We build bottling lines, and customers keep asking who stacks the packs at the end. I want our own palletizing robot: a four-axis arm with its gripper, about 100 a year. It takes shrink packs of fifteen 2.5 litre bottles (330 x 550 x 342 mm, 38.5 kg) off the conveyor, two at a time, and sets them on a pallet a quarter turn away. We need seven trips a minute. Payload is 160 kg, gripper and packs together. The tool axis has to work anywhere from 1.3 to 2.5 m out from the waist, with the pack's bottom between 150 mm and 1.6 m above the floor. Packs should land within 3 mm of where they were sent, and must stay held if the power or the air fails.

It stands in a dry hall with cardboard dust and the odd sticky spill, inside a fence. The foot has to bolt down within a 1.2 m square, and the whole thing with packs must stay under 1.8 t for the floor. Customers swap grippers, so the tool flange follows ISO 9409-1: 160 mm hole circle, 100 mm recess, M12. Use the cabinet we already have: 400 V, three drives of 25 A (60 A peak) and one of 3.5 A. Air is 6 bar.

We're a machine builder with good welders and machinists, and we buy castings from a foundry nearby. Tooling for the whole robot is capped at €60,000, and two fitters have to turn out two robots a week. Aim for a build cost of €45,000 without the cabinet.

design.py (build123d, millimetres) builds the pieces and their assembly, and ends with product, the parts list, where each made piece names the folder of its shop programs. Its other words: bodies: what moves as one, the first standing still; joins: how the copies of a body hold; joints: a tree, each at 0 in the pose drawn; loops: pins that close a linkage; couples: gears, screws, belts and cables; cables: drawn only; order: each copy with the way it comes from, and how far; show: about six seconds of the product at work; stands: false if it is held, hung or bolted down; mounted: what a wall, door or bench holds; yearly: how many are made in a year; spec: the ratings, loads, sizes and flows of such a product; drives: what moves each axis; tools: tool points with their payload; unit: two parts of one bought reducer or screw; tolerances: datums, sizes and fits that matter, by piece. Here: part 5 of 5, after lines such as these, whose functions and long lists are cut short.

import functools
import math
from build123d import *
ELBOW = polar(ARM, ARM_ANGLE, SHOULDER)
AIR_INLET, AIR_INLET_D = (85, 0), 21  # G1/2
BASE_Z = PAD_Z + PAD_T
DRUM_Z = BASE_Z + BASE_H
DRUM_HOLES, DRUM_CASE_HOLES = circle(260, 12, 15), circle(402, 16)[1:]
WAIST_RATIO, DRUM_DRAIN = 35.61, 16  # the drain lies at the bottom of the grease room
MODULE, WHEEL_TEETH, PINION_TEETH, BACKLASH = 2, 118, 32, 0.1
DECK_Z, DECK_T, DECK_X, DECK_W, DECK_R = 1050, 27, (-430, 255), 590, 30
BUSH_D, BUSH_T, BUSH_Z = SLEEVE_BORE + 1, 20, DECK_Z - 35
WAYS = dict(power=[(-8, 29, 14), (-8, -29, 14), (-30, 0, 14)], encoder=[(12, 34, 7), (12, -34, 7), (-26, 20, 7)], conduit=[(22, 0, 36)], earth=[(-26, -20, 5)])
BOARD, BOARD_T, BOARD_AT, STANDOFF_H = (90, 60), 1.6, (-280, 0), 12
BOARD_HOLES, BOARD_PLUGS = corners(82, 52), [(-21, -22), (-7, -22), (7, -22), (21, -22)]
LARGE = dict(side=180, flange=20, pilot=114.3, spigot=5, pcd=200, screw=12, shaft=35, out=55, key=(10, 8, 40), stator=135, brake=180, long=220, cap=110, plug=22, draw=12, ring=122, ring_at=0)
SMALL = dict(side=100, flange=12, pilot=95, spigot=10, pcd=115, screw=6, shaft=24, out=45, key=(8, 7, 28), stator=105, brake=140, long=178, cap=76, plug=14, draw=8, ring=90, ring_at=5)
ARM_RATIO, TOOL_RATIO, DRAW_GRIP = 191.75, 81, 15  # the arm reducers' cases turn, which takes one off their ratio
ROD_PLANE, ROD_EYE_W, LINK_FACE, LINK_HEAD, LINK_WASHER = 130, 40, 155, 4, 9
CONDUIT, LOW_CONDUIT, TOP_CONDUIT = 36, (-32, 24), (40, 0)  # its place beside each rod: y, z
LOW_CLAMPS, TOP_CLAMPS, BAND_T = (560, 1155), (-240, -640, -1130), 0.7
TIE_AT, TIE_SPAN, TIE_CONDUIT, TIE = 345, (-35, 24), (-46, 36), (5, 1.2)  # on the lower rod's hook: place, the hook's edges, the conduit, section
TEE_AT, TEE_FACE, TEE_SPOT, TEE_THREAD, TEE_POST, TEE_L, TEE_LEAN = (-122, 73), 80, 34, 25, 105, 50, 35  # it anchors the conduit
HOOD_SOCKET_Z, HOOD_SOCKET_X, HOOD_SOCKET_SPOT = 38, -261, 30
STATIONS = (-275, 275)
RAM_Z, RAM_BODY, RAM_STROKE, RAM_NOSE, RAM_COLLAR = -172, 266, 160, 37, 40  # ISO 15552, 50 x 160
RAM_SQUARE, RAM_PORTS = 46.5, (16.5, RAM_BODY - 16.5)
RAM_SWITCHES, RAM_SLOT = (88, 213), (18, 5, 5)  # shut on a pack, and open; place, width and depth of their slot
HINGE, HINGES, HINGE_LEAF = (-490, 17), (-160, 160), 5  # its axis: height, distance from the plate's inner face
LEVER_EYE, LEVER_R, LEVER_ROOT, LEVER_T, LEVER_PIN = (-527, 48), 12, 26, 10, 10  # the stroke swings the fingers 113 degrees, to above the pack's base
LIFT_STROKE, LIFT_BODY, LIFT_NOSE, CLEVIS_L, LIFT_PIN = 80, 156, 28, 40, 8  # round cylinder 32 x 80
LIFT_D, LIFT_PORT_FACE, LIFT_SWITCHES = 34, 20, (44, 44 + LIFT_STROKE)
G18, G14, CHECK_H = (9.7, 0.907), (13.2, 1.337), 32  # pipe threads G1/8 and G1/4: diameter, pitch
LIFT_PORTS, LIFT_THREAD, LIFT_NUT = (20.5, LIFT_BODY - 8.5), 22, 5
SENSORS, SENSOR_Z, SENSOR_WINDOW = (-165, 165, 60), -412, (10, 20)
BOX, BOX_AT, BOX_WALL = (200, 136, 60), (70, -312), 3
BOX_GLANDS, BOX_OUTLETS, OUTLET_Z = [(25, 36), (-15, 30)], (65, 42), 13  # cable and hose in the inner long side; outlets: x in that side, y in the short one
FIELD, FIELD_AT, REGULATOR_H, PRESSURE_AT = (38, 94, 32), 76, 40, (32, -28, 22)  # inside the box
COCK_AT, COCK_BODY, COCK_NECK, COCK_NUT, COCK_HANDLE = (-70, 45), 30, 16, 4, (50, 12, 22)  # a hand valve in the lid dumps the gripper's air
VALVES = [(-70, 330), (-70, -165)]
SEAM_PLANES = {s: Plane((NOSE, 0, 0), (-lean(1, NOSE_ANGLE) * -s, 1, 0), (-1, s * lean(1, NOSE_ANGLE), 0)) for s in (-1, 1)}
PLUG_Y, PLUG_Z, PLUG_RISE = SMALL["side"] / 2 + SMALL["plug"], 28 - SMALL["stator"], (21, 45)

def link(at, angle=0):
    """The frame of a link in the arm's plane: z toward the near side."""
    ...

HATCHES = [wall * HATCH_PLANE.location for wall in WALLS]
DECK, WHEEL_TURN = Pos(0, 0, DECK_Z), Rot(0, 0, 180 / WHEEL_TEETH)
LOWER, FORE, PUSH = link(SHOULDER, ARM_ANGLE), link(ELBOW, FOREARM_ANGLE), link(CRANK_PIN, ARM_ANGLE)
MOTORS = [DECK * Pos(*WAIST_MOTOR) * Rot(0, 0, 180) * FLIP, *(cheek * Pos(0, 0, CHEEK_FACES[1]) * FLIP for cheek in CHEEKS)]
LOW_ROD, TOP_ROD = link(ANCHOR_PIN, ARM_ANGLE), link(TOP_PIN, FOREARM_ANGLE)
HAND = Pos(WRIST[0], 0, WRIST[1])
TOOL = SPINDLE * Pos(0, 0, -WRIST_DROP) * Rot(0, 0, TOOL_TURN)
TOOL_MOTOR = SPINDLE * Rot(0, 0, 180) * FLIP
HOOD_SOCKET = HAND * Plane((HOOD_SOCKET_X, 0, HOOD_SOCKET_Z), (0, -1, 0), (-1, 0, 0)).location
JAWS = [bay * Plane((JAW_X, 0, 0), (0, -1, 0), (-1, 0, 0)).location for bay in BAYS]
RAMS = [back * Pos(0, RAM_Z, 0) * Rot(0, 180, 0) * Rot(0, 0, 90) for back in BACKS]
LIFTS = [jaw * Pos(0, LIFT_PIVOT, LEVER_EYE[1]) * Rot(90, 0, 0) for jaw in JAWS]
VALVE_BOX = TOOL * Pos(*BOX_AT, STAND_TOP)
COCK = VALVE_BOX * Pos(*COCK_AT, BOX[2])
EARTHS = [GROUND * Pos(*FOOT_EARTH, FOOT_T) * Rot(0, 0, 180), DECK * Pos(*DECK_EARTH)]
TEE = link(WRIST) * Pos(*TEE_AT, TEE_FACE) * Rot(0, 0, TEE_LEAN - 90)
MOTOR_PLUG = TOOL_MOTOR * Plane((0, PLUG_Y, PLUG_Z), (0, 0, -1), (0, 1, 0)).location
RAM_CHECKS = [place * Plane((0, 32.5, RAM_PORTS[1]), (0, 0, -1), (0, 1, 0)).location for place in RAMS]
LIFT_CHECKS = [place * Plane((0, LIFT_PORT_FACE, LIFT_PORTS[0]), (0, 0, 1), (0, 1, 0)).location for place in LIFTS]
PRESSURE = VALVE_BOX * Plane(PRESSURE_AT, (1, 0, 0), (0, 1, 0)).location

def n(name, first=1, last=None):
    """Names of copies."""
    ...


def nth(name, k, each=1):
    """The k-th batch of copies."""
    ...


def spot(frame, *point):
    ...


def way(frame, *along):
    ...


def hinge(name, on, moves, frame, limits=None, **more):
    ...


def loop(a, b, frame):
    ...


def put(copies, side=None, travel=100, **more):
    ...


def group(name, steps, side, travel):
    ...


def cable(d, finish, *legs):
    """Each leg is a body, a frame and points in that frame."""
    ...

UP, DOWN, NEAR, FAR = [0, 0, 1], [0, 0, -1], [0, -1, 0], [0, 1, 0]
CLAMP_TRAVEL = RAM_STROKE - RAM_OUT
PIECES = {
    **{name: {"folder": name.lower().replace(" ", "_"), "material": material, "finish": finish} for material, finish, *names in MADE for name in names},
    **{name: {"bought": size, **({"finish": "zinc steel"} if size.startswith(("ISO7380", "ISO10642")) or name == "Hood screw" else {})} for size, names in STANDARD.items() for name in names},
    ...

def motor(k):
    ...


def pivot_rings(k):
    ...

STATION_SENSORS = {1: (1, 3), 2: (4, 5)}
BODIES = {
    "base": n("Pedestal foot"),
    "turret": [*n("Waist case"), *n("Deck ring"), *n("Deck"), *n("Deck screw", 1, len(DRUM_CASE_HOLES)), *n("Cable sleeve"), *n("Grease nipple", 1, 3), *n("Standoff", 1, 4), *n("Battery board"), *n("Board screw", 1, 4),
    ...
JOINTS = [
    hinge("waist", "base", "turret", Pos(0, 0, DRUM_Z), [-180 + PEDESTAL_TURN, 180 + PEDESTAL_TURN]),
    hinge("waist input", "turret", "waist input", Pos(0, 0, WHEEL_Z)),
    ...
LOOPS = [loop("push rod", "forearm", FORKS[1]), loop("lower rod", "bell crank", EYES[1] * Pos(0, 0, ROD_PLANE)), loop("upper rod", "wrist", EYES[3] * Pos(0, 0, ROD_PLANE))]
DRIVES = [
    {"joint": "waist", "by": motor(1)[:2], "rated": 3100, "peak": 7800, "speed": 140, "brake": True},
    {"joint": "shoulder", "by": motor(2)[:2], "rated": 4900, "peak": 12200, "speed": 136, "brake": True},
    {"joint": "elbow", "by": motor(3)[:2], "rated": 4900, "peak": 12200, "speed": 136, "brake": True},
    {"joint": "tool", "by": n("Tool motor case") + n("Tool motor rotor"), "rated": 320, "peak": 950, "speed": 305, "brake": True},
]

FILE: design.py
JOINS = [
    *([a, b, "weld"] for a, b in [("Pedestal foot-1", "Pedestal wall-1"), ("Pedestal foot-1", "Pedestal wall-2"), ("Pedestal wall-1", "Pedestal wall-2"), ("Pedestal top-1", "Pedestal wall-1"),
                                  ("Pedestal top-1", "Pedestal wall-2"), ("Pedestal top-1", "Pedestal pad-1"), ("Lower rod-1", "Rod hook-1"), ("Lower rod-1", "Rod eye-1"), ("Upper rod-1", "Rod eye-2"), ("Upper rod-1", "Rod eye-3")]),
    *(["Push tube-1", plate, "weld"] for plate in n("Push fork", 1, 2) + n("Push hook", 1, 2)),
    # Dowels are m6 in H7, drawn at their nominal size; each also has a floor under it
    *([dowel, "Wrist housing-1", "press"] for dowel in n("Hood dowel", 1, 2)),
    *([dowel, "Pedestal pad-1", "press"] for dowel in n("Base dowel", 1, 2)),
    *([dowel, "Deck-1", "press"] for dowel in n("Cheek dowel", 1, 4)),
    *([dowel, "Deck-1", "press"] for dowel in n("Bracket pin", 1, 4)),
    *([dowel, "Adapter-1", "press"] for dowel in n("Adapter dowel", 1, 2)),
    ["Cable tie-1", "Rod hook-1", "tie"], ["Cock handle-1", "Air cock-1", "press"], ["Carrier dowel-1", "Tool flange-1", "press"], ["Hood stud-1", "Wrist hood-1", "press"], ["Beam doubler-1", "Gripper beam-1", "weld"],
    ["Flange dowel-1", "Tool flange-1", "press"], ["Cable sleeve-1", "Deck-1", "press"], ["Sleeve seal-1", "Waist carrier-1", "press"], ["Stop buffer-1", "Stop bar-1", "glue"],
    ["Harness bush-1", "Cable sleeve-1", "press"], ["Core plug-1", "Forearm-1", "press"],
    *([plug_name, "Lower arm-1", "press"] for plug_name in n("Arm plug", 1, 4)),
    *([plug_name, "Forearm-1" if k < 8 else "Bell crank-1", "press"] for k, plug_name in enumerate(n("Hole plug", 1, 12))),
    *([nut_name, "Valve stand-1", "press"] for nut_name in n("Clinch nut", 1, 6)),
    *([ring, link_name, "press"] for k, link_name in enumerate(("Forearm-1", "Bell crank-1", "Crank-1", "Forearm-1", "Forearm-1"), 1) for ring in pivot_rings(k)),
    *([ring, eye_name, "press"] for k, eye_name in enumerate(["Rod hook-1", *n("Rod eye", 1, 3)], 1) for ring in nth("Eye outer ring", k, 2)),
    *([clamp_name, "Lower rod-1" if k < 2 else "Upper rod-1", "clamp"] for k, clamp_name in enumerate(n("Conduit clamp", 1, 5))),
    ["Shell bracket-1", "Near shell-1", "glue"], ["Shell bracket-2", "Far shell-1", "glue"], ["Seam strip-1", "Far shell-1", "glue"],
    *([f"Clamp pad-{k}", plate, "glue"] for k, plate in enumerate(n("Sliding plate", 1, 2) + n("Fixed plate", 1, 2), 1)),
]
for k, (jaw, lift_place) in enumerate(zip(JAWS, LIFTS), 1):
    first, last = STATION_SENSORS[k]
    across = Rot(0, 90, 0)
    BODIES[f"jaw {k}"] = [*nth("Guide carriage", k, 2), *nth("Gusset", k, 2), *nth("Carriage screw", k, 8), *n("Sliding plate", k), *n("Clamp pad", k), *nth("Plate screw", k, 4), *n("Clamp rod", k), *n("Rod plate", k),
                          *nth("Rod plate screw", k, 2), *n("Rod coupling", k), *nth("Coupling screw", k, 2), *n("Cylinder mount", k), *nth("Mount screw", k, 2), *n("Pivot screw", k), *nth("Fixed leaf", k, 2), *nth("Leaf screw", k, 4),
                          *n("Sensor", first, last), *n("Sensor screw", 2 * first - 1, 2 * last)]
    BODIES[f"fingers {k}"] = [*n("Finger bar", k), *nth("Finger", k, 6), *n("Finger lever", k), *nth("Moving leaf", k, 2), *nth("Bar screw", k, 4)]
    BODIES[f"finger cylinder {k}"] = [*n("Finger cylinder", k), *n("Finger check valve", k), *nth("Finger switch", k, 2), *nth("Switch band", k, 2)]
    BODIES[f"finger rod {k}"] = [*n("Finger rod", k), *n("Clevis nut", k), *n("Clevis", k), *n("Clevis pin", k)]
    JOINTS += [
        # With no pack in it, the jaw closes 35 further, to the end of its cylinder's stroke
        {**hinge(f"clamp {k}", "gripper", f"jaw {k}", jaw * Pos(0, RAM_Z), [0, CLAMP_TRAVEL]), "type": "slide"},
        hinge(f"finger hinge {k}", f"jaw {k}", f"fingers {k}", jaw * Pos(0, *HINGE) * across),
        hinge(f"cylinder pivot {k}", f"jaw {k}", f"finger cylinder {k}", lift_place * across),
        {**hinge(f"fingers {k}", f"finger cylinder {k}", f"finger rod {k}", lift_place * Pos(0, 0, LIFT_BODY), [-LIFT_STROKE, 0]), "type": "slide"},
    ]
    LOOPS.append(loop(f"finger rod {k}", f"fingers {k}", jaw * Pos(0, *LEVER_EYE) * across))
    # At 6 bar; rated is a cylinder's pull and peak its push
    DRIVES += [{"joint": f"clamp {k}", "by": n("Clamp cylinder", k) + n("Clamp rod", k), "rated": 990, "peak": 1178, "speed": 300},
               {"joint": f"fingers {k}", "by": n("Finger cylinder", k) + n("Finger rod", k), "rated": 415, "peak": 482, "speed": 300}]
    JOINS += [*([piece, f"Finger bar-{k}", "weld"] for piece in nth("Finger", k, 6) + n("Finger lever", k)), [f"Clevis pin-{k}", f"Clevis-{k}", "clamp"],
              *([switch, f"Clamp cylinder-{k}", "clamp"] for switch in nth("Clamp switch", k, 2)),
              *([band, other, "clamp"] for band, switch in zip(nth("Switch band", k, 2), nth("Finger switch", k, 2)) for other in (switch, f"Finger cylinder-{k}"))]


# ---------------------------------------------------------------- order of assembly
def fit_pivot(k):
    return [step for copy, side in ((2 * k - 1, NEAR), (2 * k, FAR)) for step in (put(n("Bearing cup", copy) + n("Bearing cone", copy), side, 60), put(n("Pivot seal", copy), side, 30))]


def fit_cap(name, k, screw_number, side):
    return [put(n(name, k), side, 20), put(n("Cap screw", screw_number), side, 50)]


def pin_fork(k):
    return [put(n("Pivot pin", k), FAR, 160), put(n("Pivot sleeve", k), NEAR, 60), put(n("Shim ring", k + 2), NEAR, 20),
            *fit_cap("Keeper cap", k, k + 5, FAR), put(nth("Keeper screw", k, 3), FAR, 40), *fit_cap("Pivot cap", k, k, NEAR)]


def fit_eye(k):
    steps = [put(n("Eye outer ring", 2 * k) + n("Eye inner ring", 2 * k), FAR, 30), put(n("Link spacer", k), NEAR, 40), put(n("Eye outer ring", 2 * k - 1) + n("Eye inner ring", 2 * k - 1), NEAR, 30)]
    return steps + [put(n("Link pin", k), FAR, 90), put(n("Link ring", k), NEAR, 50)] * (k < 4)


def fit_reducer(k, side):
    screws = [put(n("Case screw", 1, 16), side, 150)] if side is NEAR else [put(n("Stop ring"), side), put(n("Ring screw", 1, 16), side, 150)]
    return [put(n("Arm carrier", k) + n("Arm case", k), side, 60), *screws, put(n("Carrier ring", k) + nth("Port ring", k, 2), side, 20),
            put(n("Near cheek" if side is NEAR else "Far cheek"), side, 60), put(nth("Carrier screw", k, 12), side, 80), put(n("Grease nipple", k + 1) + n("Screw plug", k + 1), side, 20)]


def fit_motor(k, side, *more):
    back = [-v for v in side]
    steps = [put(motor(k)), put(n("Motor key", k), way(MOTORS[k - 1], 1, 0, 0), 20), put(n("Motor ring", k), back, 70), *more]
    return [*group(f"motor {k}", steps, side, 190), put(nth("Motor screw", k, 4), side, 60)]


def fit_plugs(copies):
    return [put(copies[::2], NEAR, 20), put(copies[1::2], FAR, 20)]


def fit_stay(k, side):
    return [put(n(name, k), side, 30) for name in ("Stay stud", "Shell stay", "Stay foot")]


def fit_station(k):
    jaw, (first, last) = JAWS[k - 1], STATION_SENSORS[k]
    out, back, side = way(jaw, 0, 0, 1), way(jaw, 0, 0, -1), way(jaw, 1, 0, 0)
    free = [name for i, name in enumerate(nth("Rail screw", k, 10)) if i % 5 not in (2, 3)]
    fixed_side = [put(n("Fixed plate", k)), put(n("Clamp pad", k + 2), out, 20), put(nth("Gusset", k + 2, 2), out, 20), put(nth("Plate screw", k + 2, 4), back, 40),
                  put(n("Clamp cylinder", k) + n("Clamp rod", k), out, 20), put(nth("Cylinder screw", k, 4), back, 40),
                  put(n("Clamp check valve", k) + nth("Clamp switch", k, 2), way(RAMS[k - 1], 0, 1, 0), 20)]
    comb = [put(n("Finger bar", k)), put(nth("Finger", k, 6), DOWN, 20), put(n("Finger lever", k), out, 20)]
    lifter = [put(n("Finger cylinder", k) + n("Finger rod", k)), put(n("Clevis nut", k), DOWN, 30), put(n("Clevis", k), DOWN, 30),
              put(n("Finger check valve", k), out, 20), put(nth("Finger switch", k, 2), way(LIFTS[k - 1], -1, 0, 0), 20), put(nth("Switch band", k, 2), in_place="opened")]
    sliding_side = [put(n("Sliding plate", k)), put(n("Clamp pad", k), back, 20), put(nth("Fixed leaf", k, 2) + nth("Moving leaf", k, 2), out, 20), put(nth("Leaf screw", k, 4), out, 20),
                    *group(f"comb {k}", comb, DOWN, 60), put(nth("Bar screw", k, 4), out, 20), put(n("Cylinder mount", k), out, 20), put(nth("Mount screw", k, 2), out, 30),
                    *group(f"lifter {k}", lifter, out, 40), put(n("Pivot screw", k), side, 50), put(n("Clevis pin", k), side, 30),
                    put(n("Sensor", first, last), out, 20), put(n("Sensor screw", 2 * first - 1, 2 * last), out, 30)]
    return [put(n("Station frame", k), DOWN, 20), put(nth("Beam screw", k, 4), UP, 30), put(nth("Guide rail", k, 2) + nth("Guide carriage", k, 2), DOWN, 20), put(free, DOWN, 40),
            put([name for name in nth("Rail screw", k, 10) if name not in free], DOWN, 40, aside={name: way(jaw, 0, 0, CLAMP_TRAVEL) for name in nth("Guide carriage", k, 2)}),
            put(nth("Gusset spacer", k, 2), DOWN, 20), *group(f"fixed side {k}", fixed_side, DOWN, 60), put(nth("Spacer screw", k, 8), DOWN, 130),
            put(nth("Gusset", k, 2), DOWN, 20), put(nth("Carriage screw", k, 8), DOWN, 90), *group(f"sliding side {k}", sliding_side, out, 60), put(nth("Plate screw", k, 4), out, 40),
            put(n("Rod plate", k), out, 40), put(nth("Rod plate screw", k, 2), out, 30), put(n("Rod coupling", k), out, 40), put(nth("Coupling screw", k, 2), out, 30)]


ALONG_ARM, OUT_OF_BACK, OUT_OF_FRONT = way(LOWER, 1, 0, 0), way(HATCHES[0], 0, 0, 1), way(HATCHES[1], 0, 0, 1)
# Before the shell goes on, the reducers are filled with grease, the harness is laid and each encoder is zeroed with the gauge pin in its axis
ORDER = [
    put(n("Pedestal foot")), put(n("Pedestal wall"), UP), put(n("Pedestal wall", 2), UP), put(n("Pedestal top"), UP), put(n("Pedestal pad"), UP),
    *(put(n(name), UP, BASE_Z) for name in ("Earth lug", "Lock washer", "Earth screw")),
    *group("waist", [put(n("Base")), put(n("Waist carrier") + n("Waist case") + n("Waist input"), UP), put(n("Waist screw", 1, 12), DOWN), put(n("Sleeve seal"), DOWN), put(n("Screw plug", 5), FAR, 20)], UP, 100),
    put(n("Base screw", 1, 8), UP), put(n("Base dowel", 1, 2), UP),
    put(n("Waist wheel"), UP), put(n("Wheel screw", 1, 6), UP), put(n("Deck ring"), UP), put(n("Deck"), UP), put(n("Deck screw", 1, len(DRUM_CASE_HOLES)), UP, 140),
    put(n("Cable sleeve"), UP, 200), put(n("Harness bush"), UP, 60), put(n("Grease nipple") + n("Screw plug") + n("Earth lug", 2), UP, 20), put(n("Lock washer", 2), UP, 20), put(n("Earth screw", 2), UP, 20),
    *fit_motor(1, UP, put(n("Waist pinion"), DOWN, 60), put(n("Pinion washer"), DOWN, 20), put(n("Shaft screw"), DOWN, 50)),
    put(n("Standoff", 1, 4), UP, 20), put(n("Battery board"), UP, 20), put(n("Board screw", 1, 4), UP, 20),
    *group("shoulder", [put(n("Lower arm")), *fit_plugs(n("Arm plug", 1, 4)), *fit_reducer(1, NEAR)], UP, 300), put(nth("Cheek screw", 1, 4), UP, 70), put(nth("Cheek dowel", 1, 2), UP, 60),
    *group("crank", [put(n("Crank")), *fit_pivot(3), *fit_reducer(2, FAR)], FAR, 400), put(nth("Cheek screw", 2, 4), UP, 70), put(nth("Cheek dowel", 2, 2), UP, 60),
    *group("stop", [put(n("Stop bar")), put(n("Stop buffer"), NEAR, 320)], [-1, 0, 0], 200), put(n("Stop screw"), NEAR), put(n("Stop screw", 2), FAR),
    *fit_motor(2, NEAR, put(n("Arm input gear"), FAR, 60), put(n("Draw screw"), FAR, 150)),
    *fit_motor(3, FAR, put(n("Arm input gear", 2), NEAR, 60), put(n("Draw screw", 2), NEAR, 150)),
    *group("forearm", [put(n("Forearm")), *fit_pivot(1), *fit_pivot(4), *fit_pivot(5), *fit_plugs(n("Hole plug", 1, 8)),
                       put(n("Forearm cover", 1, 3) + n("Core plug"), FAR, 20), put(n("Cover screw", 1, 12), FAR, 20)], ALONG_ARM, 300),
    put(n("Elbow pin"), FAR, 300), put(n("Shim ring"), NEAR, 150), put(n("Elbow sleeve"), NEAR, 150), *fit_cap("Elbow cap", 2, 10, FAR),
    *group("push rod", [put(n("Push tube")), put(n("Push fork") + n("Push hook"), NEAR, 20), put(n("Push fork", 2) + n("Push hook", 2), FAR, 20)], way(PUSH, 0, -1, 0), 300),
    *pin_fork(1), *pin_fork(2),
    *group("wrist", [
        put(n("Wrist housing")), put(n("Tool ring"), DOWN, 40), put(n("Tool case") + n("Tool carrier"), DOWN), put(n("Tool case screw", 1, 12), DOWN, 60),
        *group("tool motor", [put([f"Tool motor {part}-1" for part in ("case", "rotor", "brake", "encoder")]), put(n("Tool motor key"), way(TOOL_MOTOR, 1, 0, 0), 20), put(n("Tool motor ring"), DOWN, 60),
                              put(n("Tool input gear"), DOWN, 50), put(n("Tool draw screw"), DOWN, 60)], UP, 100),
        put(n("Tool motor screw", 1, 4), UP, 40), put(n("Screw plug", 4) + n("Grease nipple", 4), FAR, 20),
        *group("hood", [put(n("Wrist hood")), put(n("Hood stud"), NEAR, 40), put(n("Stud lock screw"), UP, 30)], UP, 200),
        put(n("Hood screw", 1, 6), UP, 30), put(n("Hood dowel", 1, 2), UP, 30), put(n("Hood socket"), [-1, 0, 0], 30), put(n("Motor plug"), FAR, 60),
        *group("flange", [put(n("Tool flange")), put(n("Carrier dowel"), UP, 20)], DOWN, 30), put(n("Flange screw", 1, 6), DOWN, 80)], way(FORE, -1, 0, 0), 200),
    *pin_fork(3),
    {"group": "lower rod", "steps": [put(n("Lower rod")), put(n("Rod hook"), way(LOWER, -1, 0, 0), 20), put(n("Rod eye"), ALONG_ARM, 20), *fit_eye(1), *fit_eye(2), put(n("Conduit clamp", 1, 2), in_place="opened")]},
    {"put": ["@lower rod"], "path": [[0, 28.2, 0], way(LOWER, 700, 0, 0)]},
    put(n("Link washer"), NEAR, 40), put(n("Anchor screw"), NEAR, 70), put(n("Cable tie"), in_place="tied"),
    *group("upper rod", [put(n("Upper rod")), put(n("Rod eye", 2), way(FORE, 1, 0, 0), 20), put(n("Rod eye", 3), way(FORE, -1, 0, 0), 20), *fit_eye(3), *fit_eye(4), put(n("Conduit clamp", 3, 5), in_place="opened")], NEAR, 80),
    put(n("Link washer", 2), NEAR, 20), put(n("Stud screw"), NEAR, 60), put(n("Conduit post") + n("Conduit tee"), NEAR, 100),
    *group("bell crank", [put(n("Bell crank")), *fit_pivot(2), put(n("Hole plug", 9, 12), NEAR, 20)], NEAR, 100),
    put(n("Elbow collar"), NEAR, 20), put(n("Shim ring", 2), NEAR, 20), *fit_cap("Elbow cap", 1, 9, NEAR), *fit_cap("Pivot cap", 4, 4, NEAR), *fit_cap("Pivot cap", 5, 5, NEAR),
    *fit_stay(1, NEAR), *fit_stay(2, FAR), put(n("Bracket pin", 1, 2), NEAR, 30), put(n("Bracket pin", 3, 4), FAR, 30),
    *group("far shell", [put(n("Far shell")), put(n("Shell bracket", 2), NEAR, 40), put(n("Seam strip"), [1, 0, 0], 40)], FAR, 500),
    *group("near shell", [put(n("Near shell")), put(n("Shell bracket"), FAR, 40)], NEAR, 500),
    put(n("Bracket screw", 1, 3), NEAR, 200), put(n("Bracket screw", 4, 6), FAR, 200), put(n("Seam screw", 1, 2), way(SEAM_PLANES[-1].location, 0, 0, 1), 20),
    *group("connectors", [put(n("Connector plate")), put(n("Base socket") + n("Signal socket") + n("Air inlet"), OUT_OF_BACK, 40), put(n("Socket screw", 1, 8), OUT_OF_BACK, 20), put(n("Inlet nut"), OUT_OF_FRONT, 30)], OUT_OF_BACK, 60),
    put(n("Hatch screw", 1, 4), OUT_OF_BACK, 20), put(n("Hatch"), OUT_OF_FRONT, 20), put(n("Hatch screw", 5, 8), OUT_OF_FRONT, 20),
    put(n("Flange dowel"), DOWN, 30),
    *group("gripper", [put(n("Gripper beam")), put(n("Beam doubler"), DOWN, 80), *group("adapter", [put(n("Adapter")), put(n("Adapter dowel", 1, 2), DOWN, 20)], UP, 20),
                       put(n("Adapter screw", 1, 2), DOWN, 100), *fit_station(1), *fit_station(2), put(n("Valve", 1, 2), UP, 20), put(n("Valve screw", 1, 4), UP, 60),
                       *group("stand", [put(n("Valve stand")), put(n("Clinch nut", 1, 6), DOWN, 10)], UP, 20), put(n("Stand screw", 1, 4), UP, 20),
                       put(n("Valve box"), UP, 20), put(n("Box screw", 1, 4), UP, 80), put(n("Field module"), UP, 80), put(n("Module screw", 1, 2), UP, 80),
                       put(n("Pressure switch"), path=[way(PRESSURE, 0, 0, 10), [0, 0, 80]]),
                       *group("lid", [put(n("Valve lid")), put(n("Air cock"), DOWN, 30), put(n("Cock nut"), UP, 30), put(n("Cock handle"), UP, 20)], UP, 50), put(n("Lid screw", 1, 4), UP, 20)], DOWN, 60),
    put(n("Gripper screw", 1, 6), DOWN, 70),
    put(n("Bottle pack"), way(TOOL, 0, -1, 0), 600), put(n("Bottle pack", 2), way(TOOL, 0, 1, 0), 600),
]

# ---------------------------------------------------------------- cable ways
WORLD = Pos()
POWER, SIGNAL, TUBE = "#d8641c rubber", "#2f7a45 rubber", "#2f9be8 plastic"
HOSE, EARTH = "#2a6fd6 plastic", "#b4c828 plastic"


def through_waist(kind, k=0):
    x, y, _ = WAYS[kind][k]
    return "turret", WORLD, *((x, y, z) for z in (DRUM_Z - 10, BUSH_Z - 5, BUSH_Z + BUSH_T + 5, DECK_Z + 20))


def riser(x, y, kind, k=0):
    """From the connector plate up through the waist; the free length below the sleeve takes the twist."""
    return [("base", HATCHES[0], (x, y, -25), (x, y, -110)), ("base", WORLD, (*WAYS[kind][k][:2], BASE_Z / 2 + y + 110)), through_waist(kind, k)]


def plug_of(m, encoder):
    """The side of a motor's angled socket."""
    return (9, m["cap"] / 2 + m["plug"] - 8, -(m["brake"] + m["long"]) / 2) if encoder else (m["side"] / 10, m["side"] / 2 + m["plug"] / 2, 28 - m["stator"])


def cell_lead(k):
    return "turret", DECK * Pos(*BOARD_AT, STANDOFF_H + BOARD_T), (BOARD_PLUGS[k][0], BOARD_PLUGS[k][1], 0), (BOARD_PLUGS[k][0], BOARD_PLUGS[k][1], 40)


CABLES = [
    cable(14, POWER, *riser(-70, 40, "power"), ("turret", WORLD, (10, 62, 1135), (65, 100, 1157)), ("turret", MOTORS[0], plug_of(LARGE, False))),
    cable(7, SIGNAL, *riser(-66, -40, "encoder"), ("turret", WORLD, (22, 48, 1170), (75, 69, 1245)), ("turret", MOTORS[0], plug_of(LARGE, True))),
    cable(3, "red rubber", cell_lead(0), ("turret", WORLD, (-200, 15, 1160), (-30, 55, 1205), (70, 75, 1250)), ("turret", MOTORS[0] * Pos(0, 6, 0), plug_of(LARGE, True))),
    cable(5, EARTH, ("base", HATCHES[0], (-58, 30, -25), (-60, 20, -70), (-90, -120, -110)), ("base", EARTHS[0], (75, 0, 18), (26.5, 0, 2.8))),
    cable(5, EARTH, *riser(-8, 40, "earth"), ("turret", WORLD, (-44, -34, 1096), (-66, -50, 1082)), ("turret", EARTHS[1], (46, 0, 9), (26.5, 0, 2.8))),
]
for k, s in ((1, -1), (2, 1)):
    entry = MOTORS[k] * Pos(-LARGE["side"] / 5 * (s > 0), 0, 0)
    signal_entry = MOTORS[k] * Pos(-18 * (s > 0), 0, 0)
    CABLES += [
        cable(14, POWER, *riser(-45 + 12 * (s + 1), 40, "power", k), ("turret", WORLD, (-28, 75 * s, 1152), (-30, 193 * s, 1180), (-22, 290 * s, 1240), (-50, 319 * s, 1330)), ("turret", entry, plug_of(LARGE, False))),
        cable(7, SIGNAL, *riser(-58 + 7 * (s + 1), -40, "encoder", k), ("turret", WORLD, (-8, 85 * s, 1170), (-10, 193 * s, 1195), (0, 310 * s, 1250), (-45, 400 * s, 1360)), ("turret", signal_entry, plug_of(LARGE, True))),
        cable(3, "red rubber", cell_lead(k), ("turret", WORLD, (-180, 70 * s, 1140), (-70, 125 * s, 1160), (-45, 193 * s, 1165), (-30, 290 * s, 1215), (8, 330 * s, 1262), (-40, 404 * s, 1350)), ("turret", signal_entry * Pos(0, 6, 0), plug_of(LARGE, True))),
    ]
CONDUIT_MOUTH = (30, 0, -150)
TEE_IN, TEE_OUT = (-TEE_L / 2, 0, TEE_POST), (TEE_L / 2, 0, TEE_POST)


def through_tee(x, y):
    """A lead leaves the conduit by the tee's post, and rises in the hood's corner."""
    return [("tee", TEE, (x - 14, y, TEE_POST + 2), (x, y, TEE_POST - 25)), ("wrist", TEE, (x, y, 0), (x, y, -20)), ("wrist", HAND, (-118 + y, -44, 105 + x), (-130 + y, -46, 158 + x))]


CONDUIT_RUN = [("turret", WORLD, (92, -96, 1258), (200, -125, 1360), (250, -165, 1520)),
               ("lower rod", LOW_ROD, (TIE_AT, TIE_CONDUIT[0], ROD_PLANE + TIE_CONDUIT[1]), *((x, LOW_CONDUIT[0], ROD_PLANE + LOW_CONDUIT[1]) for x in (480, *LOW_CLAMPS))),
               ("bell crank", link(ELBOW), (210, 65, 226), (85, 190, 208), (-110, 215, 160)),
               ("upper rod", TOP_ROD, *((x, TOP_CONDUIT[0], ROD_PLANE) for x in TOP_CLAMPS), (-1240, 52, 135)),
               ("wrist", HAND, (-98, -162, 208), (-140, -180, 150))]
CABLES += [
    cable(CONDUIT, "black rubber", ("base", HATCHES[0], CONDUIT_MOUTH, (30, 5, -220)), ("base", WORLD, (22, 0, 500)), through_waist("conduit"), ("turret", WORLD, (28, -30, 1168)),
          *CONDUIT_RUN, ("tee", TEE, TEE_IN, TEE_OUT)),
    cable(3, "black rubber", cell_lead(3), ("turret", WORLD, (-180, -40, 1160), (-20, -60, 1205)), *CONDUIT_RUN,
          *through_tee(5, 5), ("wrist", HAND, (-146, -12, 187), (-142, 42, 172)), ("wrist", TOOL_MOTOR * Pos(-18, 3, 0), plug_of(SMALL, True))),
    cable(9, "black rubber", ("base", HATCHES[0], (10, 40, -25), (12, 36, -70), (25, 8, -150))),
    cable(7, "black rubber", ("base", HATCHES[0], (-10, -40, -25), (-4, -34, -70), (20, -1, -150))),
    cable(7, "black rubber", ("base", HATCHES[0], (6, -40, -25), (12, -36, -70), (25, -8, -150))),
    cable(16, HOSE, ("base", HATCHES[0], (*AIR_INLET, -22), (78, 0, -70), (37, 0, -150))),
    cable(9, "black rubber", *through_tee(-4, 0), ("wrist", HAND, (-165, -12, 188), (-175, 62, 176)), ("wrist", MOTOR_PLUG, (PLUG_RISE[1] + 12, 0, PLUG_RISE[0]), (PLUG_RISE[1], 0, PLUG_RISE[0]))),
    cable(7, "black rubber", *through_tee(4, -2), ("wrist", HAND, (-150, -12, 186), (-142, 42, 168)), ("wrist", TOOL_MOTOR * Pos(-18, 0, 0), plug_of(SMALL, True))),
    cable(7, "black rubber", *through_tee(0, -6), ("wrist", HAND, (-180, -47, 168), (-222, -20, 155), (-238, 0, 115), (-236, 0, 60), (HOOD_SOCKET_X + 10, 0, HOOD_SOCKET_Z))),
    # the loops for the tool axis lie behind the valve box
    cable(16, HOSE, ("tee", TEE, TEE_OUT), ("wrist", TOOL, (50, -250, 210), (120, -292, 206), (182, -298, 175), (205, -290, 115)),
          ("gripper", TOOL, (214, -235, 58), (222, -120, 36), (230, 40, 30), (222, 150, 28), (172, 198, 28), (124, 150, 28), (128, 10, 30), (108, -105, 32), (62, -185, 32)),
          ("gripper", VALVE_BOX, *((BOX_GLANDS[1][0], y, BOX_GLANDS[1][1]) for y in (BOX[1] / 2 + 16, BOX[1] / 2 - 10)), (0, PRESSURE_AT[1], PRESSURE_AT[2]))),
    cable(14, "black rubber", ("wrist", HOOD_SOCKET, (0, 36, 18)), ("wrist", HAND, (-276, -15, 125), (-232, -95, 182), (-155, -222, 168), (-63, -282, 106)), ("wrist", TOOL, (110, -335, 212), (190, -325, 168), (228, -305, 98)),
          ("gripper", TOOL, (240, -235, 56), (244, -120, 48), (250, 40, 46), (240, 160, 46), (188, 205, 46), (142, 155, 46), (146, 10, 46), (130, -110, 42), (98, -190, 38)),
          ("gripper", VALVE_BOX, *((BOX_GLANDS[0][0], y, BOX_GLANDS[0][1]) for y in (BOX[1] / 2 + 16, BOX[1] / 2 - 10)), (FIELD_AT - FIELD[0] / 2, 30, 28))),
    cable(4, "black rubber", ("gripper", PRESSURE, (0, 0, 40), (6, 0, 50)), ("gripper", VALVE_BOX, (FIELD_AT - FIELD[0] / 2, 22, 18))),
    cable(10, TUBE, ("gripper", VALVE_BOX, (-14, -45, 22), (-55, -25, 32), (COCK_AT[0], COCK_AT[1] - COCK_BODY / 2, 40))),
    cable(10, TUBE, ("gripper", COCK, (-8, COCK_BODY / 2, -22)), ("gripper", TOOL, (-12, -205, 45), (-45, -180, 50), (-70, -178, 25))),
    cable(10, TUBE, ("gripper", COCK, (-COCK_BODY / 2, -6, -22)), ("gripper", TOOL, (-50, -276, 40), (-110, -255, 45), (-135, -20, 32), (-85, 220, 62), (-70, 300, 55), (-70, 316, 25))),
    cable(6, "black rubber", ("gripper", VALVE_BOX, *((x, BOX_OUTLETS[1], OUTLET_Z) for x in (FIELD_AT - FIELD[0] / 2, -80, -112))), ("gripper", TOOL, (-63, -260, 12), (-70, -235, 8))),
    cable(6, "black rubber", ("gripper", VALVE_BOX, *((BOX_OUTLETS[0], y, OUTLET_Z) for y in (FIELD[1] / 2, 85))), ("gripper", TOOL, (120, -100, -5), (110, 40, -10), (20, 180, -10), (-70, 260, 0))),
]
for k, (jaw, ram_place, lift_place, (vx, vy), by) in enumerate(zip(JAWS, RAMS, LIFTS, VALVES[::-1], STATIONS), 1):
    over = [(70, -135, 15), (175, -40, -40), (150, -30, -135), (90, -60, -168)] if k == 1 else [(10, 420, 20), (60, 510, -50), (70, 520, -140)]
    ram_check, lift_check, lifter = RAM_CHECKS[k - 1], LIFT_CHECKS[k - 1], f"finger cylinder {k}"
    lift_ends, ram_ends = (LIFT_PORT_FACE + CHECK_H, LIFT_PORT_FACE + 12), (48, 32.5 + CHECK_H)
    for s, lift_port, ram_port, lift_end, ram_end, lift_switch, ram_switch in zip((1, -1), LIFT_PORTS, RAM_PORTS, lift_ends, ram_ends, LIFT_SWITCHES, RAM_SWITCHES):
        CABLES += [
            cable(8, TUBE, ("gripper", TOOL, (vx - 22, vy + 12 * s, 12), (vx - 75, vy + 10 * s, 45 + 20 * (k - 1)), (-270, by + 8 * s, 10), (-320, by + 6 * s, -100)), (f"jaw {k}", jaw, (-6 * s, -190, 172)),
                  (lifter, lift_place, (0, lift_end + 34, lift_port - 22), (0, lift_end, lift_port))),
            cable(8, TUBE, ("gripper", TOOL, (vx + 22, vy + 18 + 8 * s, 5), *((x + 12 * s, y + 6 * s, z) for x, y, z in over)), ("gripper", ram_place, (0, 108, 150 - 12 * s), (0, ram_end + 44, ram_port + 25 * s), (0, ram_end, ram_port))),
            cable(3, "black rubber", (lifter, lift_place, (-LIFT_D / 2 - 5, 0, lift_switch - 12), (-LIFT_D / 2 - 8, 22, lift_switch - 40)), (f"jaw {k}", jaw, (-13 + 2 * s, -205, 150)),
                  ("gripper", TOOL, (-314, by + 13 - 2 * s, -100), (-258, by + 13 - 2 * s, 0), (vx - 70, vy + 3 * s, -8), (vx - 22, vy + 3 * s, -8))),
            cable(3, "black rubber", ("gripper", ram_place, (RAM_SLOT[0], 30, ram_switch - 15), (RAM_SLOT[0], 60, ram_switch - 30), (10, 108, 150 - 4 * s)),
                  ("gripper", TOOL, *((x + 3 * s, y + 2 * s, z) for x, y, z in over[::-1]), (vx + 22, vy + 18 + 3 * s, -8))),
        ]
    CABLES += [  # pilot air: each check valve opens when the cylinder's other side is fed
        cable(4, TUBE, (lifter, lift_check, (20, 0, CHECK_H / 2), (50, 0, CHECK_H / 2 - 2)), (lifter, lift_place, (0, LIFT_PORT_FACE + 7, LIFT_PORTS[1] - 6))),
        cable(4, TUBE, ("gripper", ram_check, (20, 0, CHECK_H / 2), (60, 0, CHECK_H / 2 - 2)), ("gripper", ram_place, (0, 42, RAM_PORTS[0] + 8))),
    ]
    for i, x in enumerate(SENSORS[:4 - k]):
        s = math.copysign(22 + 5 * (i // 2), x)
        CABLES.append(cable(4, "black rubber", (f"jaw {k}", jaw, (x, SENSOR_Z + 13, 19), (x, SENSOR_Z + 40, 19), ((x + s) / 2, SENSOR_Z + 72, 24), (s, -320, 62), (s * 0.7, -215, 140)),
                            ("gripper", TOOL, (-310, by - s * 0.7, -100), (-250, by - s * 0.7, -5), (vx - 70, vy - s, -5), (vx - 22, vy - s, -5))))

product = {
    "name": "Four-axis palletizing robot, 160 kg, with a twin clamp gripper",
    "yearly": 100,
    "pieces": PIECES,
    "bodies": BODIES,
    "joins": JOINS,
    "joints": JOINTS,
    "loops": LOOPS,
    "couples": [
        {"follows": "waist input", "drive": "waist", "ratio": -WAIST_RATIO, "between": ["Waist input-1", "Waist carrier-1"], "unit": True},
        {"follows": "waist rotor", "drive": "waist input", "ratio": -WHEEL_TEETH / PINION_TEETH, "between": ["Waist pinion-1", "Waist wheel-1"]},
        {"follows": "shoulder rotor", "drive": "shoulder", "ratio": -ARM_RATIO, "between": ["Arm input gear-1", "Arm case-1"], "unit": True},
        {"follows": "elbow rotor", "drive": "elbow", "ratio": -ARM_RATIO, "between": ["Arm input gear-2", "Arm case-2"], "unit": True},
        {"follows": "tool rotor", "drive": "tool", "ratio": TOOL_RATIO, "between": ["Tool input gear-1", "Tool carrier-1"], "unit": True},
    ],
    "drives": DRIVES,
    # These dowel holes get their last reaming through both pieces, once they are lined up and screwed together
    "tolerances": {"together": [["Base", "Pedestal pad"], ["Deck", "Near cheek"], ["Deck", "Far cheek"], ["Wrist housing", "Wrist hood"]]},
    "tools": [{"on": "Tool flange-1", "at": spot(TOOL, 0, 0, 0), "payload_kg": 160}],  # the gripper and its two packs together

    # Supply, all from the cabinet through the two base sockets:
    #   three servo drives, 400 V, 25 A rated, 60 A peak: waist, shoulder and elbow motors (1.4 N m an ampere, so 368 V of back EMF at the 4350 rpm of full speed);
    #   14 mm cables (4 x 4 and 2 x 1 mm2) on the 70 A contacts of the upper socket
    #   one servo drive, 400 V, 3.5 A rated, 10 A peak: tool motor; 9 mm cable (4 x 1 and 2 x 0.5 mm2) on the upper socket, in the conduit
    #   24 V, 4 A, from the drives' brake outputs: four brakes, by the spare pair of each motor cable
    #   5 V, 0.8 A, from the drives' encoder inputs: four encoders; 7 mm cables on the lower socket, the tool's in the conduit
    #   3.6 V lithium cell on the battery board: keeps the four encoders counting while the cabinet is off; 3 mm leads
    #   24 V, 1 A and fieldbus, lower socket, conduit, hood socket, 14 mm cable: field module in the valve box, and from it two valve terminals,
    #   five pack sensors, eight cylinder sensors and the pressure switch: 14 of its 16 inputs, and 7 and 6 of the terminals' 8
    #   air, 6 bar, G1/2 inlet, conduit, blue hose: regulator and hand valve in the valve box, valve terminals, four cylinders. A pilot-operated check valve in the holding
    #   port of each cylinder traps its air if a hose bursts or the supply is dumped; the pressure switch then has the controller set the packs down.
    #   The terminals' exhaust throttles set each cylinder's speed in both directions.
    #   protective earth, upper socket: 6 mm2 wires to lugs on the pedestal and the deck, and a core in each motor cable, of which the tool motor's earths the wrist
    #   Each rail has its fuse or breaker in the cabinet; a resistor limits the cell's current.
    #   The robot works inside a fence. Its stop buttons and gate switches cut the drives' torque and the brakes' 24 V; the valves then keep their position.
    #   The cabinet's safety board watches each axis's range and the angle between crank and lower arm, and cuts the drives beyond them.
    # The leads inside the conduit are drawn at its two ends only
    "cables": CABLES,
    "order": ORDER,
    "show": [
        {"move": {"shoulder": -18, "elbow": -14}, "seconds": 0.9},
        {"move": {"waist": 90, "tool": -90}, "seconds": 1.2},
        {"move": {"shoulder": 20, "elbow": 26}, "seconds": 0.9},
        # the fingers swing out above the layer, while the pads alone hold the packs
        {"move": {"fingers 1": -LIFT_STROKE, "fingers 2": -LIFT_STROKE}, "seconds": 0.4},
        {"move": {"shoulder": 24, "elbow": 30}, "seconds": 0.4},
        {"move": {"clamp 1": 100, "clamp 2": 100}, "seconds": 0.4},
        {"move": {"clamp 1": 0, "clamp 2": 0}, "seconds": 0.4},
        {"move": {"shoulder": 20, "elbow": 26}, "seconds": 0.3},
        {"move": {"fingers 1": 0, "fingers 2": 0}, "seconds": 0.4},
        {"move": {"waist": 0, "shoulder": 0, "elbow": 0, "tool": 0}, "seconds": 1.4},
    ],
    "stands": False,
    "mounted": ["Pedestal foot-1"],
    "spec": {"grams": 1600000},
}
